**Heavy-duty gantry manipulator**

**Who needs it and why**
- Packers of sacks, crates and castings who stack pallets by hand. They need a floor-standing gantry manipulator that moves a load in three straight directions over a work area.

**Targets**
- Payload 100 kg, gripper included.
- Usable travel at least 3,000 mm along, 1,100 mm across and 1,400 mm vertically. The tool face reaches down to 400 mm above the floor.
- At least 0.8 m/s and 1.5 m/s² on every axis, fully loaded.
- Repeatability 0.2 mm at the tool face.
- Build cost up to €30,000, without the control cabinet.
- 60 machines a year.

**Limits**
- Everything, moving parts included, stays within 5,600 × 2,800 mm of floor and 5,000 mm of height.
- Mass up to 2,000 kg without cabinet.
- Installed motor power 5.5 kW, from 400 V three-phase.

**Use and safety**
- Two shifts in a dusty indoor hall, inside a fence with an interlocked gate. No daily greasing by hand.
- The load stays up when power fails.
- After a control fault at full speed, no axis may leave its track.
- An emergency stop sits on the machine.
- Fitters can lock the vertical axis before they touch its drive.

**Must fit**
- Tool face to ISO 9409-1-100-6-M8.
- M20 anchors in the hall's concrete floor.
- A separate cabinet with drives and controller, joined at one connection point; 24 V DC; air at 6 bar.

**Maker**
- A mid-sized machine builder with welding, machining, sheet metal, painting and assembly in house. Suppliers cover castings, forgings, extrusions, gears, mouldings, heat treatment and standard automation parts.

# The design

**What the load asks of each axis**

The payload is 100 kg. I estimate 72 kg for the vertical ram with its rails and rack, 75 kg for the carriage and 273 kg for the bridge. With the chains, that makes these forces at 1.5 m/s²:

- Along (X): 526 kg × 1.5 = 790 N.
- Across (Y): 253 kg × 1.5 = 380 N.
- Vertical (Z): 172 kg × (9.81 + 1.5) = 1,950 N.

Friction and rotors come on top. The harder cases are the end stops, which must catch each axis from full speed.

**A bridge on two rails, not an arm on one**

A cantilever arm needs only one beam. At 1,100 mm reach, 247 kg of carriage, ram and payload twists that beam with 2.7 kN m. A 250 × 160 × 8 mm tube between posts 4,500 mm apart then turns enough to drop the tool by about 0.7 mm, and the drop changes with reach. A bridge 270 mm high, carried at both ends 2,000 mm apart, sags about 0.03 mm under the same weight. So four posts carry a closed frame. The bridge runs on a main rail and a parallel auxiliary rail.

The ram hangs 285 mm in front of the bridge's middle. With the ram at its far end, 85% of its 1,690 N goes to one rail. Over guide blocks 190 mm apart this lifts the rear block with 1,690 × 0.85 × 285/190 = 2,150 N, against about 1,700 N of weight on it. Plain wheels would lift off. Size 30 profile rails hold both ways.

**Posts and frame**

The columns are 200 × 8 mm square tube in S235. Taken as four free posts 1,840 mm high, they sway 0.05 mm under 790 N. Tube of 100 × 5 mm would sway 0.7 mm. Concrete filling would add about 600 kg and break the 2,000 kg limit, so they stay hollow.

Beams and end ties are sawn tube, welded into one frame. Machining a frame 4.7 m long in one piece is beyond our mill. The X and Y rails and racks therefore sit on short pads, the longest 598 mm. They are milled and tapped after welding, with a shoulder to push the rail or rack against.

**Racks rather than screws or belts**

A 32 mm ball screw 3 m long whirls below 1,000 rpm, even with both ends held rigidly. For 0.8 m/s at 32 mm lead it would need 1,500 rpm. A belt could do the speed, but on the vertical axis a torn belt drops the load. All axes use module 2 helical racks with 30-tooth pinions, 200 mm a turn, through 10:1 reducers. At 3,000 rpm that gives 1 m/s.

| Axis | Motor | Rated force | Peak force | Needed |
|---|---|---|---|---|
| X | 1.5 kW | 1,430 N | 4,290 N | 790 N |
| Y | 1 kW | 960 N | 2,880 N | 380 N |
| Z | 3 kW | 2,850 N | 8,550 N | 1,950 N |

Two synchronised X motors would need a second reducer and drive channel. The cost aim decides for one motor at mid-span, turning both pinions through two tubular cross shafts. Their couplings take 250 N m against 137 N m peak. Each pinion shaft runs in two sealed bearings, in a hanger boxed in by a gusset and a cheek.

Z needs no counterbalance: ram and payload ask 1,700 N × 31.8 mm / 10 = 5.4 N m of the motor's 9.55 N m. Its spring-applied brake holds 12 N m.

**Bridge, carriage and ram**

The bridge is a box of 6 mm laser-cut plates. Webs and flanges are S355, with diaphragms inside. Two size 25 rails and the Y rack sit on its front, the rack's teeth pointing down, away from dirt.

The carriage plate is 6061 aluminium, 25 mm thick at its seats. At 460 × 545 mm it weighs about 17 kg before its openings are cut; steel would be 49 kg. It is milled on both faces, with shoulders and push screws that locate the upper Y blocks and the far Z blocks.

The ram is a 6063 extrusion of 120 × 160 mm. About 5,600 mm² of section over 2,385 mm gives 36 kg; in steel it would be 105 kg, taken straight from the Z motor's reserve. Its rail and rack seats are ground, since it is too long for the mill.

**Catching a runaway**

- X brings about 295 J to two shock absorbers of 215 J each. With the carriage at its far end, one of them takes about 190 J.
- Y brings about 150 J to one such absorber.
- Z brings about 125 J, plus 85 J of fall, to a 300 J elastomer damper.

Stops, strikers and catches are dowelled as well as screwed, so screw friction alone does not hold them.

**Cables, oil and air**

Everything enters at a box on one column. The loom climbs inside that column, runs through the main beam and crosses the X and Y cable chains. A third chain takes two air hoses and a signal cable on to the tool. The loom unplugs at the main beam and at the bridge, so each length can be renewed alone. One electric pump oils four felt pinions, four X blocks and, through two dividers, the eight Y and Z blocks.

**Building and servicing it**

1. Weld, machine and paint columns, frame and bridge.
2. Stand and level the columns and lower the frame on. Shift each column until its two dowels enter, then drill for the anchors.
3. Fit X rails, racks, guide blocks and stops.
4. On the bench, fit the bridge with the X drive and the Y rails, rack and blocks. Bolt the saddles to the X blocks, and the bridge to the saddles. Only the far end is dowelled; the near end follows its rail before it is tightened.
5. Build carriage and ram on the bench and hang them on the Y blocks.
6. Fit chains and cables, then the cover.

For service, an index bolt enters a row of holes 60 mm apart in the ram. The unscrewed cover stays on four pins until it is lifted.

**Check against the brief**

| Target | Verdict |
|---|---|
| Payload 100 kg | Met by calculation: lifting asks 1,950 N, plus friction and rotor, of the Z motor's rated 2,850 N; load test to follow |
| Travel | Met: 3,438, 1,257 and 1,578 mm between limit switches |
| Tool face down to 400 mm | Met: 356 mm |
| 0.8 m/s, 1.5 m/s² | Met by calculation: 1 m/s, forces as above |
| Repeatability 0.2 mm | To be tested; at the rack, reducer play is 0.05 mm and tooth play another 0.06 mm |
| Space | Met: about 5,050 × 2,490 × 4,440 mm, with the stops pressed in |
| Mass 2,000 kg | Met: estimated at 1,680 to 1,750 kg |
| Power 5.5 kW | Met: 1.5 + 1 + 3 kW |
| Load held without power | Met by calculation: brake 2.2 times the load |
| No axis leaves its track | Not met: the dampers cover 1 m/s with the motors' torque off, but a motor still pushing at its peak would overload them; on Z, 125 J + 85 J + 8,550 N × 0.024 m = 415 J meets 300 J. Limit switches wired straight to the cabinet's safety relay must take the torque off at once, not after braking as the emergency stop does, and before the dampers are reached; the reaction time has to be worked out and may cost some travel, of which the tool face has 44 mm to spare at its lowest |
| Emergency stop, service lock | Stop: met, on the connection box. Lock: fitted, but its strength isn't shown. The 1,690 N of ram and payload bends its nose at about 170 N/mm², and a drop of up to 60 mm to the next hole brings 100 J; the bolt must be rated for both, or made stronger |
| Dust, two shifts, no hand greasing | Oiling is automatic; the X racks still need covers or brushes; life to be tested |
| Tool face, anchors, supplies | Met: six M8 on a 100 mm circle with a 63 mm recess; 22 mm holes for M20; one connector for power, 24 V and air |
| Cost €30,000, 60 a year | Not costed; served by one X motor, stock tube and short pads. Parts and hours have to be priced, and the hours for 60 machines compared with the shop's capacity |

Trade-offs I accept, except the first and fourth:

- The Z dampers do not cover a free fall through the whole stroke. A second spring-applied brake must grip the ram directly at every stop, in case the motor's brake, the reducer or the pinion fails; its force has to be worked out, and it adds cost and weight to the carriage. It is open while the ram is driven, so if the reducer or pinion breaks then, the ram still falls, and only the fence keeps people clear. So a sensor on the ram itself must close this brake on overspeed.
- The main beam sags up to about 1.1 mm at mid-span if its ends are taken as free. The sag repeats with the same load, so positions taught under load absorb it.
- The lowered ram bends about 0.4 mm while accelerating and must settle before placing.
- Racks and pinions run open and rely on the fence. It keeps out people, not dust, and the X racks' teeth face up: they need covers or brushes.
- With its absorber pressed in, the Y pinion clears the near stop by only 4 mm.
- The pads are milled one by one, so their alignment along each rail must be measured before the rail goes on.

The model below still lacks the second Z brake with its overspeed sensor, the hard-wired limit switches and the X racks' covers or brushes. I won't release it for building until all are in and the service lock's strength is shown.

design.py (build123d, millimetres) builds the pieces and their assembly, and ends with product, the parts list, where each made piece names the folder of its shop programs. Its other words: bodies: what moves as one, the first standing still; joins: how the copies of a body hold; joints: a tree, each at 0 in the pose drawn; stops: copies that meet at the end of a range; loops: pins that close a linkage; couples: gears, screws, belts and cables; cables: drawn only; order: each copy with the way it comes from, and how far; show: about six seconds of the product at work; stands: false if it is held, hung or bolted down; mounted: what a wall, door or bench holds; carries: the load of its use; yearly: how many are made in a year; spec: the ratings, loads, sizes and flows of such a product; drives: what moves each axis; tools: tool points with their payload; tolerances: datums, sizes and fits that matter, by piece. Part 1 of 5:

FILE: design.py
"""Heavy-duty gantry manipulator: three rack-driven axes and an auxiliary guide on a four-post frame, 100 kg payload."""

import math
from collections import defaultdict, namedtuple

from build123d import *


# ---------------------------------------------------------------- Holes and standard parts

PX, NX, PY, NY, PZ, NZ = (1, 0, 0), (-1, 0, 0), (0, 1, 0), (0, -1, 0), (0, 0, 1), (0, 0, -1)
CLEAR = {4: 4.5, 5: 5.5, 6: 6.6, 8: 9, 10: 11, 12: 13.5, 16: 17.5, 20: 22}  # ISO 273, medium
HEAD = {4: 7, 5: 8.5, 6: 10, 8: 13, 10: 16, 12: 18, 16: 24}  # ISO 4762
COUNTERBORE = {5: 10, 6: 11, 8: 14, 10: 18, 12: 20}
HEX_KEY = {4: 3, 5: 4, 6: 5, 8: 6, 10: 8, 12: 10, 16: 14}
PITCH = {4: 0.7, 5: 0.8, 6: 1, 8: 1.25, 10: 1.5, 12: 1.75, 16: 2}
SINK = 2.24  # ISO 10642: head diameter over thread diameter
WASHER_D, WASHER_T, NUT, HEX_HEAD_H = 16, 1.6, (13, 6.8), 5.3  # ISO 7089, ISO 4032 and ISO 4017, M8
LEAD_IN, SLIDING, RUNNING, BLOCK_R = 0.5, 0.03, 0.1, 5  # chamfer at a fit; plays on the diameter; corners of blocks and windows
PIN_PRESS, PIN_PLAY, SQUEEZE = 0.02, 0.03, 0.5  # a dowel's tight and loose hole; oversize a side of rubber that is pushed in
EDGE_BREAK = 0.5  # chamfer on cut edges that a hand or a cable meets

# A set of like holes: their mouths, the way out of the work, and what is done to them.
Holes = namedtuple("Holes", "points out d depth kind blind counterbore countersink pitch", defaults=("drill", False, None, None, None))


def clear(points, out, screw, depth, sunk=0):
    return Holes(points, out, CLEAR[screw], depth, counterbore=(COUNTERBORE[screw], sunk) if sunk else None)


def countersunk(points, out, screw, depth):
    return Holes(points, out, CLEAR[screw], depth, countersink=SINK * screw)


def tapped(points, out, screw, depth, blind=False, pitch=None):
    return Holes(points, out, screw, depth, "tap", blind, pitch=pitch)


def reamed(points, out, d, depth, blind=False):
    return Holes(points, out, d, depth, "ream", blind, countersink=d + 2 * LEAD_IN)


def row(count, pitch, middle=0):
    return [middle + (k - (count - 1) / 2) * pitch for k in range(count)]


def grid(xs, ys, zs):
    return [(x, y, z) for x in xs for y in ys for z in zs]


def both(half, middle=0):
    return [middle - half, middle + half]


def circle(d, count, z, start=45):
    turns = [math.radians(start + k * 360 / count) for k in range(count)]
    return [(d / 2 * math.cos(a), d / 2 * math.sin(a), z) for a in turns]


# ---------------------------------------------------------------- Guides, racks and the drive that all axes share

# Profile rails to DIN 645: rail width, height, waist, hole pitch, screw, depth of its head; height with block; block width,
# length, steel length, clearance under it, hole square, hole depth.
Guide = namedtuple("Guide", "w h waist pitch screw sunk height block_w block_l steel_l gap square deep")
GUIDE_30 = Guide(28, 26, 20.5, 80, 8, 12, 45, 60, 97.4, 70, 6, 40, 10)
GUIDE_25 = Guide(23, 22, 16.6, 60, 6, 9, 40, 48, 84, 58, 5.5, 35, 8)
X_RAIL_HOLES, Y_RAIL_HOLES, Z_RAIL_HOLES = 49, 30, 39
PORT_D, PORT_L, PORT_DROP = 8, 12, 7  # the oil fitting on each block's end cap, below its top
RAIL_CAP_T, RAIL_CAP_PRESS = 3, 0.06  # caps close the screw holes of the X rails, which face up
Pad = namedtuple("Pad", "count pitch low high datum holes")  # a row of pads: their edges, and the shoulder that rail or rack is pushed against
PAD_STOCK, PAD_T, PAD_GAP = 25, 20, 2  # pads come in lengths that the shop's mill spans
PAD_THREAD, RAIL_SHOULDER, BLOCK_SHOULDER, SHOULDER_W = 13, 4, 3, 8  # depth of the blind holes; datum edges of rails, racks and blocks

MODULE, PRESSURE_ANGLE, BACKLASH = 2, 20, 0.06
PINION_TEETH, FELT_TEETH = 30, 18
TRAVEL_A_TURN = 200
TOOTH_PITCH = TRAVEL_A_TURN / PINION_TEETH
HELIX = math.degrees(math.acos(math.pi * MODULE / TOOTH_PITCH))  # 19.53 degrees; racks right-handed, pinions left-handed
PINION_R, FELT_R = (teeth * TOOTH_PITCH / 2 / math.pi for teeth in (PINION_TEETH, FELT_TEETH))
RACK, RACK_L, SHORT_RACK_L = 24, 2000, 1500
RACK_PITCH_LINE = RACK - MODULE
RACK_HOLE_Z, RACK_HOLE_PITCH, RACK_PIN = 8, 125, 6
RACK_END = 0.3  # each end is short by this, so that the pitch across a joint can be set
MESH = RACK_PITCH_LINE + PINION_R  # pinion centre above the rack's base

RATIO, EFFICIENCY, OVERLOAD = 10, 0.95, 3
SPIGOT_D, SPIGOT_L, FLANGE_SQUARE, FLANGE_CORNERS, FLANGE_CIRCLE = 110, 10, 115, 146, 130
SHAFT_D, SHOULDER_D, SHOULDER_Z, SHAFT_END = 32, 40, 30, 78
KEY_W, KEY_H, KEY_L, KEY_SEAT, KEY_HUB, KEY_Z = 10, 8, 32, 5, 3.3, 52  # DIN 6885 A
PINION_HUB_D, PINION_HUB_L, PINION_FACE = 50, 25, 26
PINION_L = PINION_HUB_L + PINION_FACE
RACK_PLANE = SHOULDER_Z + PINION_HUB_L + PINION_FACE / 2
CAP_D, CAP_T, CAP_PILOT = 44, 5, 2
CAP_PROFILE = [(0, CAP_T), (CAP_D / 2 - 1, CAP_T), (CAP_D / 2, CAP_T - 1), (CAP_D / 2, 0), ((SHAFT_D - RUNNING) / 2, 0),
               ((SHAFT_D - RUNNING) / 2, LEAD_IN - CAP_PILOT), ((SHAFT_D - RUNNING) / 2 - LEAD_IN, -CAP_PILOT), (0, -CAP_PILOT)]
CAP_HOLE = countersunk([(0, 0, CAP_T)], PZ, 8, CAP_T + CAP_PILOT)
SHAFT_THREAD = tapped([(0, 0, SHAFT_END)], PZ, 8, 20, blind=True)
DRIVE_PLATE_L, DRIVE_PLATE_W, DRIVE_PLATE_T, DRIVE_PLATE_R = 168, 124, 15, 6
SLOT_X, SLOT_Y, BACK_OFF = 74, 44, 6  # the drive slides this far out of mesh
FELT_Y = FELT_R - PINION_R
FELT_AXLE_D, FELT_NOSE_D, FELT_NOSE_L = 12, 6, 10
DRIVE_BORE = reamed([(0, 0, 0)], NZ, SPIGOT_D + RUNNING, DRIVE_PLATE_T)  # milled, being too wide for the boring head
DRIVE_SCREWS = clear(circle(FLANGE_CIRCLE, 4, DRIVE_PLATE_T), PZ, 8, DRIVE_PLATE_T, sunk=8.5)
FELT_THREADS = tapped(grid(both(SLOT_X), [FELT_Y], [DRIVE_PLATE_T]), PZ, 8, DRIVE_PLATE_T)
SLOTS = [(x, y) for x in both(SLOT_X) for y in both(SLOT_Y)]
SLOT_PLAY = BACK_OFF + 1
SLOT_MIDDLES = [(x, y + 1 - SLOT_PLAY / 2) for x, y in SLOTS]
JACK_L, JACK_W, JACK_H, JACK_SCREW_X, JACK_SCREW_L = 50, 16, 22, 16, 30
JACK_Y = DRIVE_PLATE_W / 2 + BACK_OFF + 1 + JACK_W / 2
JACK_HOLES = clear(grid(both(JACK_SCREW_X), [0], [JACK_H / 2]), PZ, 6, JACK_H)
JACK_THREAD = tapped([(0, JACK_W / 2, 0)], PY, 8, JACK_W)
REDUCER_L, REDUCER_D, ADAPTER_L = 107, 108, 27
INPUT_D, SUN_D, SUN_L, CARRIER_D, CARRIER_Z = 40, 14, 20, 90, (-58, -22)
REDUCER_THREADS = tapped(circle(FLANGE_CIRCLE, 4, 0), PZ, 8, 16, blind=True)
TEE_HALF, TEE_REACH = 75, 165  # X reducer: from its middle to the flange, and to the motor
TEE_MOTOR = Location(Plane((-TEE_REACH, 0, -TEE_HALF), NY, PX))
MOTOR, MOTOR_SPIGOT, MOTOR_CIRCLE, MOTOR_FLANGE_T, MOTOR_SHAFT_D, MOTOR_SHAFT_L = 100, 95, 115, 10, 19, 40  # servo frame 100
MOTOR_L = {"X": 156, "Y": 137, "Z": 262}
MOTOR_TORQUE, MOTOR_RPM = {"X": 4.8, "Y": 3.2, "Z": 9.55}, 3000  # N m
ENCODER_L, ENCODER_D, BRAKE_L, MOTOR_END_WALL, ROTOR_D, ROTOR_JOURNAL = 34, 86, 40, 10, 48, 20
PLUG_THREAD, PLUG_D, PLUG_L, PLUG_GRIP, SOCKET_REACH, POWER_PLUG_Z = 23, 27, 42, 10, 63, 40
ADAPTER_THREADS = tapped(circle(MOTOR_CIRCLE, 4, 0), NZ, 8, 18, blind=True)
MOTOR_SCREWS = clear(circle(MOTOR_CIRCLE, 4, -MOTOR_FLANGE_T), NZ, 8, MOTOR_FLANGE_T)

# The stops take each axis unbraked, from 1 m/s, with payload and rotor. X brings 295 J to two shock absorbers of 215 J each, and Y 150 J to one.
DAMPER_D, DAMPER_PITCH, DAMPER_L, DAMPER_STROKE, DAMPER_ROD, DAMPER_BUTTON, DAMPER_NUT = 33, 1.5, 100, 25, 10, (22, 12), (41, 8)
DAMPER_BORE, DAMPER_NOSE = DAMPER_D + 0.5, DAMPER_NUT[1] + 1
DAMPER_PISTON_D, DAMPER_PISTON = 22, (DAMPER_STROKE - DAMPER_L / 2, DAMPER_STROKE - DAMPER_L / 2 + 15)  # the piston's two faces, with the rod out
DAMPER_REACH = DAMPER_NOSE + DAMPER_STROKE + DAMPER_BUTTON[1]  # from the stop's face
BUFFER_D, BUFFER_END_D, BUFFER_L, BUFFER_BASE, BUFFER_THREAD, BUFFER_STUD = 57, 40, 55, 4, 12, 18  # it gives 24, and swells to 73
OVERTRAVEL = {"X": 55, "Y": 25, "Z": 25}  # from limit switch to buffer


def rail_pads(guide, holes, count, low, high):
    return Pad(count, holes // count * guide.pitch, low, high, -guide.w / 2, tapped(grid(row(holes // count, guide.pitch), [0], [PAD_T]), PZ, guide.screw, PAD_THREAD, blind=True))


def rack_pads(lengths, ledge):
    """Four screws to a pad; the rack's base lies on the ledge, and its teeth stand clear of the pad's edge."""
    pitch = 4 * RACK_HOLE_PITCH
    return Pad(sum(lengths) // pitch, pitch, -ledge, RACK - 3 * MODULE, 0, tapped(grid(row(4, RACK_HOLE_PITCH), [RACK_HOLE_Z], [PAD_T]), PZ, 6, PAD_THREAD, blind=True))


# ---------------------------------------------------------------- Frame

COLUMN_X, RAIL_Y = 2250, 1000
COLUMN, COLUMN_L, TUBE_WALL = 200, 1840, 8
FOOT, FOOT_R, PLATE_T, CAP_STOCK = 360, 25, 20, 25
GUSSET_W, GUSSET_H, GUSSET_TIP, GUSSET_T = 75, 440, 8, 12
GUSSET_SLOPE = [(GUSSET_W, GUSSET_TIP), (GUSSET_TIP, GUSSET_H)]
ANCHOR_SQUARE, LEVEL_Y = 280, 95
ANCHOR_HOLES = Holes(grid(both(ANCHOR_SQUARE / 2), both(ANCHOR_SQUARE / 2), [PLATE_T]), PZ, CLEAR[20], PLATE_T, countersink=CLEAR[20] + 2 * EDGE_BREAK)  # for the building's M20 anchors
LEVEL_THREADS = tapped(grid(both(ANCHOR_SQUARE / 2), both(LEVEL_Y), [PLATE_T]), PZ, 16, PLATE_T)
CAP_L, CAP_W, CAP_R, CAP_BOLT_X, CAP_BOLT_Y, CAP_OPENING = 240, 360, 10, 85, 152, 90
CAP_BOLTS = clear(grid(both(CAP_BOLT_X), both(CAP_BOLT_Y), [0]), NZ, 16, PLATE_T)
CAP_PINS = reamed(grid([0], both(CAP_BOLT_Y), [0]), NZ, 12 - PIN_PRESS, PLATE_T)
SEAT_HOLES = [tapped(CAP_BOLTS.points, NZ, 16, PLATE_T), reamed(CAP_PINS.points, NZ, 12 + PIN_PLAY, PLATE_T)]
CAP_Z = PLATE_T + COLUMN_L
FRAME_L, BEAM_W, BEAM_H, BEAM_CAP_T = 4740, 250, 160, 6
BEAM_L = FRAME_L - 2 * BEAM_CAP_T
BEAM_Z = CAP_Z + 2 * PLATE_T + BEAM_H / 2
FRAME_TOP = BEAM_Z + BEAM_H / 2
TIE_W, TIE_H, TIE_WALL, TIE_INSET = 200, 140, 6, 6
TIE_L = 2 * RAIL_Y - BEAM_W
TIE_VENT = Holes([(0, 0, -TIE_H / 2)], NZ, 8, TIE_WALL)
BEAM_VENT = Holes([(COLUMN_X, 0, -BEAM_H / 2)], NZ, 8, TUBE_WALL)

TRACK_X, X_TRACK_L = 300, 4090  # the track starts well inside the left columns
X_RAIL_Z = FRAME_TOP + PAD_T
X_RAIL_PADS = rail_pads(GUIDE_30, X_RAIL_HOLES, 7, -20, 20)
X_STOP_L, X_STOP_W, X_STOP_H, X_STOP_PAD_W, X_DAMPER_Z, X_STOP_SCREW_X, X_STOP_GRIP = 80, 70, 78, 50, 55, 24, 22
STOP_BEVEL, STOP_PIN = 3, 10
X_STOP_FACE = X_TRACK_L / 2 - X_STOP_L
X_STOP_HOLES = clear(grid(both(X_STOP_SCREW_X, -X_STOP_L / 2), [0], [X_STOP_H]), PZ, 12, X_STOP_H, sunk=X_STOP_H - X_STOP_GRIP)  # under the shock absorber
X_STOP_PIN = reamed([(-X_STOP_L / 2, 0, 0)], NZ, STOP_PIN + PIN_PLAY, 18, blind=True)
X_STOP_BORE = Holes([(0, 0, X_DAMPER_Z)], PX, DAMPER_BORE, X_STOP_L)
X_STOP_PAD_HOLES = [tapped([(x, y, PAD_T) for x, y, _ in X_STOP_HOLES.points], PZ, 12, PAD_T), reamed([(-X_STOP_L / 2, 0, PAD_T)], PZ, STOP_PIN - PIN_PRESS, 14, blind=True)]
X_RACKS, Y_RACKS, Z_RACKS = [RACK_L] * 2, [SHORT_RACK_L], [RACK_L]
X_RACK_START = FRAME_L / 2 - sum(X_RACKS) - 5
RACK_BAR_Y, X_RACK_LIFT = 900, 17
X_RACK_Z = FRAME_TOP + X_RACK_LIFT
X_RACK_PADS = rack_pads(X_RACKS, X_RACK_LIFT)


def rack_holes(length):
    """Sunk screws, with play for setting a joint by a gauge rack, and one pin hole at the middle."""
    return [Holes(grid(row(length // RACK_HOLE_PITCH, RACK_HOLE_PITCH, length / 2), [RACK / 2], [RACK_HOLE_Z]), PY, 7, RACK, counterbore=(COUNTERBORE[6], 7)),
            reamed([(length / 2, RACK / 2, RACK_HOLE_Z)], PY, RACK_PIN - PIN_PRESS, RACK)]


# ---------------------------------------------------------------- Bridge; its own x is the frame's y

BRIDGE_X, BRIDGE_L, BRIDGE_W, BRIDGE_H, BRIDGE_T = -170, 2280, 200, 270, 6
BRIDGE_SLOPE, BRIDGE_BEND_R, BRIDGE_TAB = 165, 10, 60
BRIDGE_INSIDE = BRIDGE_W - 2 * BRIDGE_T
BRIDGE_TOP_L = BRIDGE_L - 2 * (BRIDGE_SLOPE + BRIDGE_TAB)
BRIDGE_FRONT, BRIDGE_BACK = both(BRIDGE_W / 2, BRIDGE_X)
DIAPHRAGM_Y, DIAPHRAGM_SNIP, DIAPHRAGM_HOLE = row(4, 540), 15, 110
SADDLE_L, SADDLE_W, SADDLE_T, SADDLE_R, X_BLOCK_X = 290, 250, 20, 10, 95
SADDLE_Z = X_RAIL_Z + GUIDE_30.height
SADDLE_BOLT_X, SADDLE_BOLT_Y, SADDLE_DATUM = 125, 80, -GUIDE_30.block_w / 2
SHOE_STOCK, SHOE_T, SHOE_INBOARD, SHOE_NOTCH = 15, 11, 265, 115
BRIDGE_BOTTOM = SADDLE_Z + SADDLE_T + SHOE_T
BRIDGE_Z, BRIDGE_TOP = BRIDGE_BOTTOM + BRIDGE_H / 2, BRIDGE_BOTTOM + BRIDGE_H
SHOE_BOLTS = clear(grid(both(SADDLE_BOLT_X), both(SADDLE_BOLT_Y), [SHOE_T]), PZ, 12, SHOE_T)
SHOE_PINS = Holes(grid(both(SADDLE_BOLT_X), [0], [SHOE_T]), PZ, 10 + PIN_PLAY, SHOE_T, "ream")
BRIDGE_END_LEGS = [(0, 0), (0, BRIDGE_H - BRIDGE_SLOPE), (-BRIDGE_SLOPE, BRIDGE_H), (-BRIDGE_SLOPE - BRIDGE_TAB, BRIDGE_H)]

# X drive, behind the bridge
X_SHAFT_X, X_SHAFT_Z = BRIDGE_BACK + 94, X_RACK_Z + MESH
X_FLANGE_Y = RACK_BAR_Y - RACK / 2 - RACK_PLANE
HANGER_STOCK, HANGER_T, HANGER_LAND = 15, 12, 8  # the seat is milled; the land beside the web keeps its weld
HANGER_HALF, HANGER_FORK, HANGER_LOW, HANGER_ARCH, HANGER_TOP, HANGER_EAR = X_SHAFT_X - BRIDGE_BACK, 60, 60, 66, 90, 170
HANGER_EAR_W, HANGER_OIL_HOLE, OIL_WAY = 24, (-SLOT_X, 70), 14
HANGER_HOLES = [tapped([(x, y, 0) for x, y in SLOTS], PZ, 8, HANGER_T), tapped(grid(both(JACK_SCREW_X), [JACK_Y], [0]), PZ, 6, HANGER_T),
                Holes([(*HANGER_OIL_HOLE, 0), (SLOT_X, FELT_Y + BACK_OFF / 2, 0)], PZ, OIL_WAY, HANGER_T)]
BRACE_T, BRACE_L, BRACE_W, BRACE_TIP, CHEEK_L = 8, 240, 2 * HANGER_HALF, 12, 110  # a gusset and a cheek box each pinion's hanger in
BEARING_BORE, BEARING_D, BEARING_W, BEARING_INNER, BEARING_OUTER = 40, 68, 15, 48, 60  # 6008-2RS
HOUSING_L, HOUSING_D, HOUSING_FLANGE_T, HOUSING_LIP, HOUSING_THROAT = 49.5, 96, 18, 4, 62
BEARING_PROUD = 0.5  # the cover stays clear of the housing, and clamps both outer rings and the spacer against the lip
BEARING_Z = [-HOUSING_L - BEARING_PROUD, SPIGOT_L - HOUSING_LIP - BEARING_W]
SPACER_L, SPACER_TOLERANCE = BEARING_Z[1] - BEARING_Z[0] - BEARING_W, 0.02
BEARING_COVER_T, BEARING_COVER_CIRCLE = 8, 82
BEARING_COVER_HOLES = clear(circle(BEARING_COVER_CIRCLE, 4, 0, 0), NZ, 5, BEARING_COVER_T)
HOUSING_THREADS = [tapped(circle(FLANGE_CIRCLE, 4, -HOUSING_FLANGE_T), NZ, 8, HOUSING_FLANGE_T), tapped(circle(BEARING_COVER_CIRCLE, 4, -HOUSING_L, 0), NZ, 5, 12, blind=True)]
STUB_END, STUB_L, PINION_SHAFT_COLLAR, BEARING_SEAT = 100, 45, 46, BEARING_BORE + 0.01
COUPLING_D, COUPLING_L, COUPLING_GRIP = 104, 98, 35  # 250 N m: 1.8 times the whole peak torque of X
COUPLING_Y = [TEE_HALF + SHAFT_END - COUPLING_GRIP + COUPLING_L / 2, X_FLANGE_Y - STUB_END + COUPLING_GRIP - COUPLING_L / 2]
CROSS_SHAFT_L = COUPLING_Y[1] - COUPLING_Y[0] - COUPLING_L + 2 * COUPLING_GRIP
CROSS_SHAFT_D, CROSS_SHAFT_WALL, CROSS_SHAFT_END = 35, 6, COUPLING_GRIP + 5


def stepped(*steps, edge=1):
    """The profile of a shaft from (diameter, from, to), with a chamfer on each shoulder."""
    profile = []
    for k, (d, low, high) in enumerate(steps):
        before, after = (steps[j][0] if 0 <= j < len(steps) else 0 for j in (k - 1, k + 1))
        rise, fall = (min(edge, (d - other) / 4) for other in (before, after))
        profile += [(d / 2 - rise, low), (d / 2, low + rise)] if rise > 0 else [(d / 2, low)]
        profile += [(d / 2, high - fall), (d / 2 - fall, high)] if fall > 0 else [(d / 2, high)]
    return [(0, steps[0][1]), *profile, (0, steps[-1][2])]


PINION_SHAFT_PROFILE = stepped((SHAFT_D - SLIDING, -STUB_END, STUB_L - STUB_END), (BEARING_SEAT, STUB_L - STUB_END, BEARING_Z[0] + BEARING_W),
                               (PINION_SHAFT_COLLAR, BEARING_Z[0] + BEARING_W, BEARING_Z[1]), (BEARING_SEAT, BEARING_Z[1], SHOULDER_Z),
                               (SHAFT_D - SLIDING, SHOULDER_Z, SHAFT_END), edge=LEAD_IN)
CROSS_SHAFT_PROFILE = stepped((SHAFT_D - SLIDING, 0, CROSS_SHAFT_END), (CROSS_SHAFT_D, CROSS_SHAFT_END, CROSS_SHAFT_L - CROSS_SHAFT_END),
                              (SHAFT_D - SLIDING, CROSS_SHAFT_L - CROSS_SHAFT_END, CROSS_SHAFT_L), edge=LEAD_IN)
SPACER_PROFILE = stepped((BEARING_D - RUNNING, 0, SPACER_L), edge=LEAD_IN)
HOUSING_PROFILE = stepped((HOUSING_D, -HOUSING_L, -HOUSING_FLANGE_T), (FLANGE_SQUARE - 1, -HOUSING_FLANGE_T, 0), (SPIGOT_D - RUNNING, 0, SPIGOT_L))
HOUSING_BORE = [(0, -HOUSING_L), (BEARING_D / 2 + LEAD_IN, -HOUSING_L), (BEARING_D / 2, LEAD_IN - HOUSING_L), (BEARING_D / 2, SPIGOT_L - HOUSING_LIP),
                (HOUSING_THROAT / 2, SPIGOT_L - HOUSING_LIP), (HOUSING_THROAT / 2, SPIGOT_L), (0, SPIGOT_L)]

# Y guides and rack on the bridge's front
Y_RAIL_Z = both(106, BRIDGE_Z)
Y_SEAT_X = BRIDGE_FRONT - PAD_T
Y_RACK_START, Y_RACK_Z = -825, BRIDGE_Z + 33.5  # its base; the teeth point down, away from dirt
Y_RAIL_PADS, Y_RACK_PADS = rail_pads(GUIDE_25, Y_RAIL_HOLES, 3, -20, 15), rack_pads(Y_RACKS, 12)
Y_STOP_FACE, Y_STOP_L, Y_STOP_H, Y_STOP_T, Y_STOP_PAD_T, Y_DAMPER_Z, Y_STOP_ROWS = 835, 70, 130, 45, 10, 43, (-10, 48)
Y_STOP_Z = BRIDGE_Z + 12
Y_STOP_HOLES = clear(grid([-20], Y_STOP_ROWS, [Y_STOP_T]), PZ, 10, Y_STOP_T, sunk=14)
Y_STOP_PINS = reamed(grid([20 - Y_STOP_L], Y_STOP_ROWS, [0]), NZ, STOP_PIN + PIN_PLAY, 22, blind=True)
Y_STOP_BORE = Holes([(0, -Y_DAMPER_Z, Y_STOP_T / 2)], PX, DAMPER_BORE, Y_STOP_L)
Y_STOP_PAD_HOLES = [tapped([(x, y, Y_STOP_PAD_T) for x, y, _ in Y_STOP_HOLES.points], PZ, 10, Y_STOP_PAD_T),
                    reamed([(x, y, Y_STOP_PAD_T) for x, y, _ in Y_STOP_PINS.points], PZ, STOP_PIN - PIN_PRESS, Y_STOP_PAD_T)]
PADS = {"X rail pad": X_RAIL_PADS, "X rack bar": X_RACK_PADS, "Y rail pad": Y_RAIL_PADS, "Y rack pad": Y_RACK_PADS}

# ---------------------------------------------------------------- Ram; its own origin is the middle of its lower end

CARRIAGE_Y, CARRIAGE_T = 515, 25
CARRIAGE_BACK = Y_SEAT_X - GUIDE_25.height
CARRIAGE_FRONT = CARRIAGE_BACK - CARRIAGE_T
RAM_D, RAM_W, RAM_L, RAM_Z, RAM_R = 120, 160, 2385, 880, 3
RAM_WALL, RAM_BACK_WALL, RAM_BOSS, RAM_RIB, RAM_SIDE_THREAD = 7, 13, 22, 16, 12
RAM_X = CARRIAGE_FRONT - GUIDE_25.height - RAM_D / 2
Z_RAIL_Y, Z_RAIL_MIDDLE, Z_RACK_START = 45, 1190, 335  # their seats are ground, the ram being too long for the mill
Z_RACK_X = CARRIAGE_FRONT - RACK_PLANE - RAM_X
RIB_X = Z_RACK_X - RACK / 2
Z_DATUM, RELIEF = Z_RAIL_Y + GUIDE_25.w / 2, (1, 2)  # the far rail lies against a shoulder with a groove at its foot, and the near one is set from it
CATCH_L, CATCH_W, CATCH_H, CATCH_Z = 75, 60, 50, (27, RAM_L - 25)
CATCH_HOLES = clear(grid(both(15), both(16), [CATCH_L]), PZ, 8, CATCH_L, sunk=27)
CATCH_PIN = reamed([(0, 0, 0)], NZ, STOP_PIN + PIN_PLAY, 18, blind=True)
RAM_CORNERS = [(x, y) for x in both((RAM_D - RAM_BOSS) / 2) for y in both((RAM_W - RAM_BOSS) / 2)]
# Two dowels in the ram's end pass the foot with room. The tool flange is located by a hole on one, and clocked by a slot on the other
RAM_PIN, RAM_PIN_ROOM, TOOL_PIN_DEPTH, TOOL_SLOT_PLAY = 6, 0.3, 13, 1
RAM_PIN_SPOTS = [((RAM_D - RAM_BACK_WALL) / 2, y) for y in both(25)]
RAM_CAP_T, RAM_FOOT_T, RAM_FOOT_D, RAM_FOOT_W, RAM_FOOT_R = 10, 12, 170, 210, 15
RAM_CAP_HOLES = countersunk([(x, y, RAM_CAP_T) for x, y in RAM_CORNERS], PZ, 8, RAM_CAP_T)
RAM_FOOT_HOLES = [clear([(x, y, RAM_FOOT_T) for x, y in RAM_CORNERS], PZ, 10, RAM_FOOT_T),
                  Holes([(x, y, RAM_FOOT_T) for x, y in RAM_PIN_SPOTS], PZ, RAM_PIN + RAM_PIN_ROOM, RAM_FOOT_T, countersink=RAM_PIN + RAM_PIN_ROOM + 2 * LEAD_IN)]
TOOL_D, TOOL_T, TOOL_BEVEL, TOOL_L = 210, 42, 8, 52
TOOL_FACE_D, TOOL_CIRCLE, TOOL_RECESS, TOOL_RECESS_L, TOOL_BORE = 125, 100, 63, 8, 40  # ISO 9409-1-100-6-M8
TOOL_PROFILE = [(0, -TOOL_L), (TOOL_FACE_D / 2 - 1, -TOOL_L), (TOOL_FACE_D / 2, 1 - TOOL_L), (TOOL_FACE_D / 2, -TOOL_T), (TOOL_D / 2 - TOOL_BEVEL, -TOOL_T),
                (TOOL_D / 2, TOOL_BEVEL - TOOL_T), (TOOL_D / 2, -1), (TOOL_D / 2 - 1, 0), (0, 0)]
TOOL_HOLLOW = [(0, -TOOL_L), (TOOL_RECESS / 2 + LEAD_IN, -TOOL_L), (TOOL_RECESS / 2, LEAD_IN - TOOL_L), (TOOL_RECESS / 2, TOOL_RECESS_L - TOOL_L),
               (TOOL_BORE / 2, TOOL_RECESS_L - TOOL_L), (TOOL_BORE / 2, 0), (0, 0)]
TOOL_SCREWS = countersunk([(x, y, -TOOL_T) for x, y in RAM_CORNERS], NZ, 10, TOOL_T)
TOOL_PIN = reamed([(*RAM_PIN_SPOTS[0], 0)], PZ, RAM_PIN + PIN_PLAY, TOOL_PIN_DEPTH, blind=True)
TOOL_SLOT_AT, TOOL_SLOT_W, TOOL_SLOT_L = (*RAM_PIN_SPOTS[1], 0), TOOL_PIN.d, TOOL_PIN.d + TOOL_SLOT_PLAY
TOOL_HOLES = [TOOL_SCREWS, tapped(circle(TOOL_CIRCLE, 6, -TOOL_L, 30), NZ, 8, 16, blind=True), reamed(circle(TOOL_CIRCLE, 1, -TOOL_L, 0), NZ, 8, 10, blind=True)]

# ---------------------------------------------------------------- Carriage; its plate's x is the frame's y from the ram's middle, its y the height

CARRIAGE_NEAR, CARRIAGE_FAR, CARRIAGE_LOW, CARRIAGE_HIGH, CARRIAGE_R = -300, 160, 2130, 2675, 5
Y_BLOCK_Y, Z_BLOCK_Z = (-150, 115), (2175, 2625)
# The upper Y blocks and the far Z blocks lie between a shoulder and a push screw
Y_BLOCK_DATUM, Z_BLOCK_DATUM = Y_RAIL_Z[1] - GUIDE_25.block_w / 2, Z_RAIL_Y - GUIDE_25.block_w / 2
PUSH_OFFSET = GUIDE_25.block_w / 2 + JACK_Y - DRIVE_PLATE_W / 2
Y_PUSHERS = [(y, Y_RAIL_Z[1] + PUSH_OFFSET) for y in Y_BLOCK_Y]
Z_PUSHERS = [(Z_RAIL_Y + PUSH_OFFSET, z) for z in (Y_RAIL_Z[0], Z_BLOCK_Z[1])]  # the lower one lies between the two rows of a Y block's screws
Y_DRIVE = (-165, Y_RACK_Z - MESH)
Z_DRIVE = (-RAM_W / 2 - MESH, 2585)
# With a shock absorber pushed right in, the Y pinion stays 4 from the near stop, and the Z chain 6 from the main beam
STRIKER_L, STRIKER_H, STRIKER_T, STRIKER_NEAR, STRIKER_FAR = 70, 30, 32, -182, 89
STRIKERS = [(STRIKER_NEAR + STRIKER_L / 2, Y_STOP_Z + Y_DAMPER_Z), (STRIKER_FAR - STRIKER_L / 2, Y_STOP_Z - Y_DAMPER_Z)]
STRIKER_THREADS, STRIKER_PIN = tapped(grid(both(22), [0], [0]), NZ, 8, 16, blind=True), reamed([(0, 0, 0)], NZ, STOP_PIN - PIN_PRESS, 15, blind=True)
# Service lock: an index bolt in the plate springs into a row of holes in the ram's back, and rests drawn back while the robot works
LOCK_Z, LOCK_THREAD, LOCK_PITCH, LOCK_NOSE_D, LOCK_HEAD, LOCK_GAP = 2453, 20, 1.5, 18, (24, 10), 3
LOCK_PIN, LOCK_STEM, LOCK_COLLAR, LOCK_STROKE, LOCK_KNOB, LOCK_HOLE, LOCK_HOLE_PITCH = 12, 8, (14, 5), 15, (30, 20), 13, 60
LOCK_REACH = CARRIAGE_T + GUIDE_25.height - LOCK_GAP
COVER_T, COVER_R, COVER_D, COVER_LOW, COVER_H = 2, 22, 265, 2125, 555
COVER_W = CARRIAGE_FAR - CARRIAGE_NEAR + 2 * COVER_T
COVER_LEGS = [(-COVER_W / 2, COVER_D), (-COVER_W / 2, 0), (COVER_W / 2, 0), (COVER_W / 2, COVER_D)]
COVER_NOTCH_D, COVER_NOTCH_Y = 168, -112  # where the ram and its chain pass the lids
LID_D = COVER_D - BLOCK_SHOULDER - 1  # the lids pass the plate's lands as the cover is lifted off
BAR, BAR_D, BAR_L = 20, 70, 500  # the bars that carry the cover are the plate's side ribs
BAR_Z, BAR_Y = COVER_LOW + COVER_H / 2, (CARRIAGE_NEAR + BAR / 2, CARRIAGE_FAR - BAR / 2)
BAR_HOLES = clear(grid(row(6, 80), [0], [BAR_D]), PZ, 8, BAR_D, sunk=41)
BAR_THREADS = tapped(grid(row(3, 225), [BAR / 2], [BAR / 2]), PY, 5, 12, blind=True)
HOOK_PIN, HOOK_SLOT, HOOK_LIFT, HOOK_IN = 8, 8.5, 12, 20  # unscrewed, the cover hangs on four pins until it is lifted
BAR_PINS = reamed(grid(both(160), [BAR / 2], [HOOK_IN - BLOCK_SHOULDER]), PY, HOOK_PIN - PIN_PRESS, 14, blind=True)
COVER_HOLES = [clear([(x, side * COVER_W / 2, COVER_D - BLOCK_SHOULDER - z) for x, _, z in BAR_THREADS.points], (0, side, 0), 5, COVER_T) for side in (-1, 1)]
CABLE_HOLE, CABLE_HOLE_D = (-245, 2490), 60

# ---------------------------------------------------------------- Cable chains, trays and boxes

# Pitch, most that a hinge turns, width, height, dividers; links in the fixed run and in the moving run as the robot stands.
Chain = namedtuple("Chain", "pitch turn w h dividers fixed moving")
CHAINS = {"X": Chain(67, 30, 108, 50, (19, -30), 18, 10), "Y": Chain(67, 36, 90, 45, (-11,), 3, 14), "Z": Chain(91, 30, 60, 45, (), 4, 8)}
LINK_PLATE, LINK_PLAY, LINK_PIN, LINK_PEG, LINK_BAR, LINK_FLOOR, END_L = 4, 0.1, 12, 6, 4, 8, 60
PEG_INSET, PEG_PLAY, END_RISE, END_SCREW_X, END_SCREW_Y = 8, 2, 1.5, 46, 12
END_FLANGE_T, END_FLANGE_W, END_FLANGE_H, GRIP_L = 8, 140, 70, 10
END_FLANGE_HOLES = clear(grid([END_L - END_FLANGE_T], both(61), both(24)), NX, 5, END_FLANGE_T)


def chain_span(chain):
    """Distance between the two runs of a chain."""
    return sum(chain.pitch * math.sin(math.radians(turn)) for turn in range(0, 180, chain.turn))


LOOM_Z = 2250  # the cables' level on the bridge
X_CHAIN_Y, Y_CHAIN_X, Y_CHAIN_END, Z_CHAIN_X, Z_CHAIN_Y, Z_CHAIN_START = 1231, 15, -10, -460, 114, 2606
BOX_WALL, BOX_R, LID_T, LID_BOSS = 4, 8, 4, 16
BRIDGE_BOX, BRIDGE_BOX_FRONT, BRIDGE_BOX_Z = (330, 150, 166), -235, 2140
BRIDGE_BOX_X = BRIDGE_BOX_FRONT + BRIDGE_BOX[0] / 2
BRIDGE_BOX_SCREWS = [(x, y) for x in both(135) for y in both(50)]
BRIDGE_BOX_HOLES, BRIDGE_BOX_WINDOW = clear([(x, y, BOX_WALL) for x, y in BRIDGE_BOX_SCREWS], PZ, 5, BOX_WALL), (94, 30)
BOX_FRONT_THREADS = tapped([(-BRIDGE_BOX[0] / 2, y, LOOM_Z - BRIDGE_BOX_Z + z) for _, y, z in END_FLANGE_HOLES.points], NX, 5, LID_BOSS + 2)
BASE_BOX, BASE_BOX_Z, CABLE_WAY = (170, 185, 166), 897, 60
BASE_BOX_SCREWS = [(x, y) for x in both(55) for y in both(62)]
BASE_BOX_HOLES = clear([(x, y, BOX_WALL) for x, y in BASE_BOX_SCREWS], PZ, 5, BOX_WALL)
SOCKET_L, SOCKET_W, SOCKET_H, SOCKET_WINDOW, SOCKET_OUT = 96, 60, 30, (64, 42), 105
SOCKET_HOLES = clear(grid(both(42), both(22), [BOX_WALL]), PZ, 4, BOX_WALL)
SOCKET_THREADS = tapped([(-BASE_BOX[0] / 2, x, SOCKET_OUT + y) for x, y, _ in SOCKET_HOLES.points], NX, 4, BOX_WALL)
BUSH_WALL, BUSH_L, SMALL_BUSH_L, BUSH_FLANGE_T = 4, 12, 7, 3
EARTH_HOLE, LUG_D, LUG_T, LUG_REACH, LUG_H = clear([(0, 65, BOX_WALL)], PZ, 6, BOX_WALL), 12, 1.2, 13, 14  # the paint is masked here
STOP_HOLE, STOP_NUT = Holes([(35, 45, LID_T)], PZ, 22.3, LID_T), (27, 6)  # emergency stop
STOP_THREAD, STOP_THREAD_L, STOP_COLLAR, STOP_COLLAR_H, STOP_HEAD, STOP_HEAD_H, STOP_RISE, STOP_DEEP = 22, 13, 29.5, 11, 40, 19, 39, 47
BEAM_EXIT_X, BEAM_EXIT_D, BEAM_CABLE_Z = 740, 50, LOOM_Z - chain_span(CHAINS["X"])
HOOD_H, BUNDLE = 45, 12  # the loom unplugs on the main beam and on the bridge box; pitch of the cables there
HAND_HOLE, HATCH, HATCH_T = 90, (140, 120), 3  # in the main beam, over the cable column
HATCH_HOLES = clear(grid(both(HATCH[0] / 2 - 10), both(HATCH[1] / 2 - 10), [HATCH_T]), PZ, 5, HATCH_T)
CHAIN_START = {"X": BRIDGE_BOX_FRONT - END_L + (CHAINS["X"].fixed - CHAINS["X"].moving) * CHAINS["X"].pitch,
               "Y": CARRIAGE_Y + Y_CHAIN_END + (CHAINS["Y"].fixed - CHAINS["Y"].moving) * CHAINS["Y"].pitch}
Z_CHAIN_END = Z_CHAIN_START + (CHAINS["Z"].fixed - CHAINS["Z"].moving) * CHAINS["Z"].pitch
Z_CHAIN_BACK = Z_CHAIN_X + chain_span(CHAINS["Z"])

TRAY_T, TRAY_R, TRAY_H, ARM_T, ARM_R, ARM_W = 2, 3, 36, 5, 6, 50  # trays and their arms
X_TRAY_W, X_TRAY_SPAN, X_ARM_X, X_ARM_H, X_ARM_SCREWS = 130, (-1700, 560), row(4, 680, -560), 64, (26, 50)
Y_TRAY_W, Y_TRAY_SPAN, Y_ARM_Y, Y_ARM_H, Y_ARM_SCREWS = 110, (-1020, 1030), (-930, -450, 250, 930), 95, (55, 80)
X_TRAY_Z = LOOM_Z - chain_span(CHAINS["X"]) - CHAINS["X"].h / 2 - TRAY_T
Y_TRAY_Z = LOOM_Z - CHAINS["Y"].h / 2 - TRAY_T
X_TRAY_LEGS, Y_TRAY_LEGS = ([(-w / 2, TRAY_H), (-w / 2, 0), (w / 2, 0), (w / 2, TRAY_H)] for w in (X_TRAY_W, Y_TRAY_W))
X_TRAY_HOLES, Y_TRAY_HOLES = (clear(grid([CHAIN_START[axis] + END_SCREW_X - sum(span) / 2], both(END_SCREW_Y), [0]), NZ, 6, TRAY_T) for axis, span in (("X", X_TRAY_SPAN), ("Y", Y_TRAY_SPAN)))
JACK_WAYS = Holes([(y - sum(Y_TRAY_SPAN) / 2, Y_CHAIN_X - X_SHAFT_X, 0) for y in (TEE_HALF + JACK_H / 2, *both(X_FLANGE_Y + JACK_H / 2))], NZ, 24, TRAY_T)  # for key and socket
X_ARM_LEGS = [(0, X_ARM_H), (0, 0), (X_CHAIN_Y - RAIL_Y - BEAM_W / 2 + X_TRAY_W / 2 - 10, 0)]
Y_ARM_LEGS = [(0, Y_ARM_H), (0, 0), (Y_CHAIN_X - BRIDGE_BACK + Y_TRAY_W / 2 - 10, 0)]
X_ARM_HOLES, Y_ARM_HOLES = clear(grid([0], [ARM_T], X_ARM_SCREWS), PY, 8, ARM_T), clear(grid([0], [ARM_T], Y_ARM_SCREWS), PY, 6, ARM_T)

BOX_SHELF_H, BOX_SHELF_W, BOX_SHELF_SCREWS = 100, 166, (50, 85)
BOX_SHELF_LEGS = [(0, BOX_SHELF_H), (0, 0), (BOX_SHELF_W, 0)]
BOX_SHELF_Z, END_SCREWS_X = BRIDGE_BOX_Z - ARM_T, (-45, 65)
SWITCH_CABLE_Z, SWITCH_CABLE_D = 2195, 30
X_SWITCH_X = BRIDGE_X + SADDLE_L / 2 + 22
BOX_SIDE_WINDOW = (Y_CHAIN_X - BRIDGE_BOX_X, -BRIDGE_BOX[1] / 2, LOOM_Z + 20 - BRIDGE_BOX_Z)
BOX_SIDE_THREADS = tapped([(BOX_SIDE_WINDOW[0] + x, BOX_SIDE_WINDOW[1], BOX_SIDE_WINDOW[2] + z) for x, z, _ in SOCKET_HOLES.points], NY, 4, BOX_WALL)
BOX_SIDE_HOLE = Holes([(X_SWITCH_X - BRIDGE_BOX_X, -BRIDGE_BOX[1] / 2, SWITCH_CABLE_Z - BRIDGE_BOX_Z)], NY, SWITCH_CABLE_D, BOX_WALL)
BOX_SHELF_HOLES = [clear(grid([BRIDGE_X + x - BRIDGE_BOX_X for x in END_SCREWS_X], [ARM_T], BOX_SHELF_SCREWS), PY, 6, ARM_T),
                   Holes([(X_SWITCH_X - BRIDGE_BOX_X, ARM_T, SWITCH_CABLE_Z - BOX_SHELF_Z)], PY, SWITCH_CABLE_D, ARM_T),
                   tapped([(x, y + X_CHAIN_Y - BRIDGE_L / 2, ARM_T) for x, y in BRIDGE_BOX_SCREWS], PZ, 5, ARM_T)]
BRIDGE_END_THREADS = tapped(grid(END_SCREWS_X, [0], [BOX_SHELF_Z + z - BRIDGE_BOTTOM for z in BOX_SHELF_SCREWS]), PY, 6, BRIDGE_T)

DUCT_D, DUCT_W, DUCT_WALL, DUCT_SPAN = 40, 60, 5, (1125, 2130)
STRAP_T, STRAP_W, STRAP_FOOT, STRAP_Z = 2, 25, 26, (1430, 2030)
STRAP_HALF = DUCT_D / 2 + 3
STRAP_LEGS = [(-STRAP_HALF - STRAP_FOOT, 0), (-STRAP_HALF, 0), (-STRAP_HALF, DUCT_W), (STRAP_HALF, DUCT_W), (STRAP_HALF, 0), (STRAP_HALF + STRAP_FOOT, 0)]
STRAP_HOLES = clear(grid([0], both(STRAP_HALF + 16), [STRAP_T]), PZ, 5, STRAP_T)
STRAP_TOP_HOLE = clear([(0, 0, DUCT_W + STRAP_T)], PZ, 4, STRAP_T)
DUCT_THREADS = tapped(grid([0], [DUCT_W / 2], [z - DUCT_SPAN[0] for z in STRAP_Z]), PY, 4, DUCT_WALL)
OUTLET, OUTLET_Z, OUTLET_SCREW_X, Z_LANE = (50, 45, 58), 1045, 17, 14  # air and signal outlets for the tool
OUTLET_HOLES = clear(grid(both(OUTLET_SCREW_X), [0], [OUTLET[2]]), PZ, 5, OUTLET[2], sunk=18)
CLIP_T, CLIP_R = 3, 3
Z_END_ANGLE_W, Z_END_ANGLE_LEGS = 30, [(0, 62), (0, 0), (30, 0)]
Z_END_ANGLE_HOLES = [clear(grid(both(7), [20], [CLIP_T]), PZ, 5, CLIP_T), clear(grid([0], [CLIP_T], both(END_SCREW_Y, Z_CHAIN_Y - RAM_W / 2)), PY, 6, CLIP_T)]

# Inductive switches, M12 x 1: lower limit, home, upper limit, each over a track of its own
SWITCH_D, SWITCH_L, SWITCH_THREAD, SWITCH_NUT, SWITCH_GAP, TRACK = 12, 70, 60, (17, 4), 2, 20
CAM_L, CAM_W, CAM_T, HOME = 80, 16, 8, 150
CAM_HOLES = countersunk(grid(both(18), [0], [CAM_T]), PZ, 5, CAM_T)
X_TRACKS, Y_TRACKS, Z_TRACKS = row(3, TRACK, 75), row(3, TRACK, -220), row(3, TRACK, -28)
X_SWITCH_PLATE, X_SWITCH_PLATE_AT, X_SWITCH_SCREW_X = (70, 72), (SADDLE_L / 2 + 4, 77), SADDLE_L / 2 - 18
X_SWITCH_SCREWS = [(X_SWITCH_SCREW_X, y) for y in (X_TRACKS[0] - 2, X_TRACKS[2] + 8)]
X_SWITCH_PLATE_HOLES = [clear([(x, y, 0) for x, y in X_SWITCH_SCREWS], NZ, 5, CLIP_T), tapped(grid([X_SWITCH_X - BRIDGE_X], X_TRACKS, [CLIP_T]), PZ, SWITCH_D, CLIP_T, pitch=1)]
Z_SWITCH_Z, Z_SWITCH_Y, Z_SWITCH_ANGLE_W = 2415, -122, 40
Z_SWITCH_ANGLE_LEGS = [(0, 165), (0, 0), (40, 0)]
Z_SWITCH_ANGLE_HOLES = [clear(grid(both(10), [26], [CLIP_T]), PZ, 5, CLIP_T), tapped(grid([0], [CLIP_T], [CARRIAGE_FRONT - RAM_X - x for x in Z_TRACKS]), PY, SWITCH_D, CLIP_T, pitch=1)]
HUB, HUB_SOCKET_L, HUB_SCREW_X = (160, 54, 25), 2, 70  # fieldbus input and output block with ten M12 ports
SMALL_PLUG_D, SMALL_PLUG_L, SMALL_PLUG_GRIP = 15, 28, 7
HUB_HOLES = clear(grid(both(HUB_SCREW_X), [0], [HUB[2]]), PZ, 5, HUB[2], sunk=9)
HUB_PORTS = [(x, y) for y in both(14) for x in row(5, 24)]


def sockets(points, out):
    return tapped(points, out, SWITCH_D, SMALL_PLUG_GRIP + 2, blind=True, pitch=1)


HUB_THREADS = sockets([(x, y, HUB[2] + HUB_SOCKET_L) for x, y in HUB_PORTS], PZ)
CARRIAGE_HUB, BRIDGE_HUB_X, HUB_BOSS_H = (60, 2615), -65, 8
HUB_BOSS_THREADS = tapped(grid(both(HUB_SCREW_X, BRIDGE_HUB_X), [0], [BOX_WALL + HUB_BOSS_H]), PZ, 5, BOX_WALL + HUB_BOSS_H)
Y_SWITCH_Y = [CARRIAGE_HUB[0] + x for x, _ in HUB_PORTS[:3]]

VALVE, VALVE_AT, VALVE_SCREW_X, VALVE_PORT_Z = (70, 32, 40), (-227, Z_CHAIN_Y - Z_LANE / 2), 24, 20
VALVE_HOLES = clear(grid(both(VALVE_SCREW_X), [0], [VALVE[2]]), PZ, 5, VALVE[2], sunk=6)
PUMP, PUMP_AT, PUMP_SCREW_X, NIPPLE_L = (80, 110, 60), (520, 2355), 50, 8
PUMP_HOLES = clear(grid(both(PUMP_SCREW_X), [0], [6]), PZ, 6, 6)
PUMP_OUTLETS = [(x, 20) for x in row(6, 12)] + [(x, 45) for x in row(4, 12, -12)]  # six for the bridge, four for the carriage
PUMP_SOCKET = sockets([(28, -PUMP[1] / 2, 42)], NY)
DIVIDER, DIVIDER_PORTS, DIVIDER_SCREW_X = (60, 22, 14), row(4, 12), 22  # oil dividers behind and before the carriage plate
DIVIDER_HOLES = clear(grid(both(DIVIDER_SCREW_X), [4], [DIVIDER[2]]), PZ, 5, DIVIDER[2])
Y_DIVIDER, Z_DIVIDER, Z_OIL_HOLE = (-60, 2446), (112, 2300), (80, 2466)
VALVE_SOCKET = sockets([(-VALVE_SCREW_X, -VALVE[1] / 2, VALVE_PORT_Z)], NY)
*OUTLET_AIR, OUTLET_SIGNAL = row(3, Z_LANE, Z_CHAIN_Y - RAM_W / 2)
OUTLET_SOCKETS = [sockets([(0, side * OUTLET[1] / 2, OUTLET_SIGNAL)], (0, side, 0)) for side in (1, -1)]

# Cables and hoses: diameter and sheath
POWER, ENCODER, TRUNK, AIR = (10, "orange plastic"), (7, "green plastic"), (8, "grey plastic"), (8, "blue plastic")
SENSOR, OIL, TOOL_AIR, TOOL_SIGNAL = (4.5, "black rubber"), (4, "clear"), (6, "blue plastic"), (6, "grey plastic")
# Kind, place in the bundle, lane in the X chain
LOOM = {"Y power": (POWER, -1, -1, 38), "Z power": (POWER, -1, 0, 26.5), "Y encoder": (ENCODER, -1, 1, 13), "Z encoder": (ENCODER, 0, -1, 4.5),
        "air": (AIR, 0, 0, -4.5), "trunk": (TRUNK, 0, 1, -14), "X encoder": (ENCODER, 1, -1, -23.5), "X power": (POWER, 1, 0, -37)}
LANE_SHIFT = 8
OIL_LANES = {"Y felt": (29, 3), "Z felt": (34, 3), "Y blocks": (29, -3), "Z blocks": (34, -3)}  # across the Y chain, and toward the inside of its bend
LANES = {"X": [(kind, lane, 0) for kind, _, _, lane in LOOM.values()],
         "Y": [(kind, LANE_SHIFT - lane, 0) for name, (kind, _, _, lane) in LOOM.items() if not name.startswith("X")] + [(OIL, *lane) for lane in OIL_LANES.values()],
         "Z": [(kind, lane, 0) for kind, lane in zip((TOOL_AIR, TOOL_AIR, TOOL_SIGNAL), row(3, Z_LANE))]}

# The shelf behind the carriage holds both chains' ends, the Y switches and the valve
SHELF_Y, SHELF_W, SHELF_L, SHELF_H, SHELF_SCREWS = 65, 190, 400, 70, (34, 56)
SHELF_Z = LOOM_Z + chain_span(CHAINS["Y"]) + CHAINS["Y"].h / 2 + END_RISE
SHELF_TOP = SHELF_Z + ARM_T
SHELF_LEGS = [(0, SHELF_H), (0, 0), (SHELF_L, 0)]
POST_X, POST_W = Z_CHAIN_BACK + CHAINS["Z"].h / 2, 60
POST_SCREW_Z = Z_CHAIN_START - END_SCREW_X - SHELF_Z - ARM_T
POST_LEGS = [(0, POST_SCREW_Z + 15), (0, 0), (55, 0)]
POST_HOLES = [clear(grid(both(16), [38], [ARM_T]), PZ, 5, ARM_T), clear(grid(both(END_SCREW_Y), [ARM_T], [POST_SCREW_Z]), PY, 6, ARM_T)]
# A comb holds all that comes up from the Y chain; two clamps lead the Y motor's cables and the felts' oil on to the plate
CLAMP_T, COMB_L, COMB_H, COMB_LEVEL, COMB_Y, COMB_SCREW_Y = 16, 108, 62, 50, 146, 47
COMB_HOLES = clear(grid([0], both(COMB_SCREW_Y), [COMB_H]), PZ, 5, COMB_H, sunk=27)
CLAMP_L, CLAMP_H, CLAMP_LANES = 60, 20, {"Y power": (POWER, 10), "Y encoder": (ENCODER, -0.5), "Y felt": (OIL, -8), "Z felt": (OIL, -14)}
CLAMP_HOLES = clear(grid([0], both(22), [CLAMP_H]), PZ, 5, CLAMP_H, sunk=9)
SHELF_CLAMP, PLATE_CLAMP = (-150, 0), (CARRIAGE_BACK + 52, -155)
CLAMP_ANGLE_W, CLAMP_ANGLE_LEGS = 40, [(0, 40), (0, 0), (85, 0)]
CLAMP_ANGLE_HOLES = [clear(grid(both(10), [ARM_T], [31]), PY, 5, ARM_T), tapped([(0, PLATE_CLAMP[0] - CARRIAGE_BACK + y, ARM_T) for _, y, _ in CLAMP_HOLES.points], PZ, 5, ARM_T)]


def on_shelf(spots):
    return [(SHELF_Y - y, x - CARRIAGE_BACK, ARM_T) for x, y in spots]


SHELF_HOLES = [clear(grid(both(65), [ARM_T], SHELF_SCREWS), PY, 8, ARM_T),
               clear(on_shelf((x, Y_CHAIN_END + END_SCREW_X) for x in both(END_SCREW_Y, Y_CHAIN_X)), PZ, 6, ARM_T),
               tapped(on_shelf(zip(Y_TRACKS, Y_SWITCH_Y)), PZ, SWITCH_D, ARM_T, pitch=1),
               tapped(on_shelf((POST_X + y, Z_CHAIN_Y + x) for x, y, _ in POST_HOLES[0].points), PZ, 5, ARM_T),
               tapped(on_shelf((x, VALVE_AT[1]) for x in both(VALVE_SCREW_X, VALVE_AT[0])), PZ, 5, ARM_T),
               tapped(on_shelf([(x, COMB_Y) for x in both(COMB_SCREW_Y, Y_CHAIN_X)] + [(SHELF_CLAMP[0], SHELF_CLAMP[1] + y) for _, y, _ in CLAMP_HOLES.points]), PZ, 5, ARM_T)]

# ---------------------------------------------------------------- Travel, from buffer to buffer, and the holes that follow from it

X_RANGE = [TRACK_X - X_STOP_FACE + DAMPER_REACH - BRIDGE_X + SADDLE_L / 2, TRACK_X + X_STOP_FACE - DAMPER_REACH - BRIDGE_X - SADDLE_L / 2]
Y_RANGE = [DAMPER_REACH - Y_STOP_FACE - STRIKER_NEAR - CARRIAGE_Y, Y_STOP_FACE - DAMPER_REACH - STRIKER_FAR - CARRIAGE_Y]
Z_RANGE = [CARRIAGE_HIGH + BUFFER_L - RAM_Z - CATCH_Z[1] + CATCH_H / 2, CARRIAGE_LOW - BUFFER_L - RAM_Z - CATCH_Z[0] - CATCH_H / 2]


def cam_middles(travel, lead, home_high=False):
    """Where along an axis its three cams lie under their switches."""
    return [travel[0] + lead - CAM_L / 2, travel[1] - HOME if home_high else travel[0] + HOME, travel[1] - lead + CAM_L / 2]


X_CAMS = [(X_SWITCH_X + q, y) for q, y in zip(cam_middles(X_RANGE, OVERTRAVEL["X"]), X_TRACKS)]
Y_CAMS = [(CARRIAGE_Y + y + q, x) for q, x, y in zip(cam_middles(Y_RANGE, OVERTRAVEL["Y"]), Y_TRACKS, Y_SWITCH_Y)]
Z_CAMS = [(Z_SWITCH_Z - RAM_Z - q, x) for q, x in zip(cam_middles(Z_RANGE, OVERTRAVEL["Z"], home_high=True), Z_TRACKS)]  # Z homes first, and upward
CAM_SCREWS = [x for x, _, _ in CAM_HOLES.points]

CABLE_COLUMN_HOLES = [Holes([(0, COLUMN / 2, BASE_BOX_Z - PLATE_T)], PY, CABLE_WAY, TUBE_WALL),
                      tapped([(x, COLUMN / 2, BASE_BOX_Z - PLATE_T + z) for x, z in BASE_BOX_SCREWS], PY, 5, TUBE_WALL),
                      tapped([(x, COLUMN / 2, BASE_BOX_Z - PLATE_T + z) for x, z, _ in EARTH_HOLE.points], PY, 6, TUBE_WALL)]
MAIN_BEAM_HOLES = [Holes([(COLUMN_X, 0, -BEAM_H / 2)], NZ, CABLE_WAY, TUBE_WALL), Holes([(BEAM_EXIT_X, BEAM_W / 2, BEAM_CABLE_Z - BEAM_Z)], PY, BEAM_EXIT_D, TUBE_WALL),
                   Holes([(COLUMN_X, BEAM_W / 2, 0)], PY, HAND_HOLE, TUBE_WALL),
                   tapped([(COLUMN_X + x, BEAM_W / 2, z) for x, z, _ in HATCH_HOLES.points], PY, 5, TUBE_WALL),
                   tapped([(BEAM_EXIT_X + x, BEAM_W / 2, BEAM_CABLE_Z - BEAM_Z + z) for x, z, _ in SOCKET_HOLES.points], PY, 4, TUBE_WALL),
                   tapped(grid(X_ARM_X, [BEAM_W / 2], [X_TRAY_Z - z - BEAM_Z for z in X_ARM_SCREWS]), PY, 8, TUBE_WALL),
                   tapped([(x + dx, y, BEAM_H / 2) for x, y in X_CAMS for dx in CAM_SCREWS], PZ, 5, TUBE_WALL)]
SADDLE_HOLES = [clear([(x + dx, y, SADDLE_T) for x in both(X_BLOCK_X) for dx in both(GUIDE_30.square / 2) for y in both(GUIDE_30.square / 2)], PZ, 8, SADDLE_T, sunk=9),
                tapped([(x, y, SADDLE_T) for x, y, _ in SHOE_BOLTS.points], PZ, 12, SADDLE_T),
                reamed([(x, y, SADDLE_T) for x, y, _ in SHOE_PINS.points], PZ, 10 - PIN_PRESS, SADDLE_T),
                tapped([(x, y, 0) for x, y in X_SWITCH_SCREWS], NZ, 5, 11, blind=True)]
BACK_WEB_THREADS = [tapped(grid(Y_ARM_Y, [Y_TRAY_Z - ARM_T + z - BRIDGE_BOTTOM for z in Y_ARM_SCREWS], [BRIDGE_T]), PZ, 6, BRIDGE_T),
                    tapped(grid(both(PUMP_SCREW_X, PUMP_AT[0]), [PUMP_AT[1] - BRIDGE_BOTTOM], [BRIDGE_T]), PZ, 6, BRIDGE_T)]
BRIDGE_TOP_THREADS = tapped([(y + dy, BRIDGE_X - x, BRIDGE_T) for y, x in Y_CAMS for dy in CAM_SCREWS], PZ, 5, BRIDGE_T)


def on_carriage(spots, face):
    """Places on the carriage plate, whose front is at z = 0 and whose back is at z = CARRIAGE_T."""
    return [(y, z - CARRIAGE_LOW, face) for y, z in spots]


def block_screws(ys, zs):
    half = GUIDE_25.square / 2
    return [(y + dy, z + dz) for y in ys for z in zs for dy in both(half) for dz in both(half)]


Y_BLOCK_SCREWS = clear(on_carriage(block_screws(Y_BLOCK_Y, Y_RAIL_Z), 0), NZ, 6, CARRIAGE_T, sunk=7)
Z_BLOCK_SCREWS = clear(on_carriage(block_screws(both(Z_RAIL_Y), Z_BLOCK_Z), CARRIAGE_T), PZ, 6, CARRIAGE_T, sunk=7)
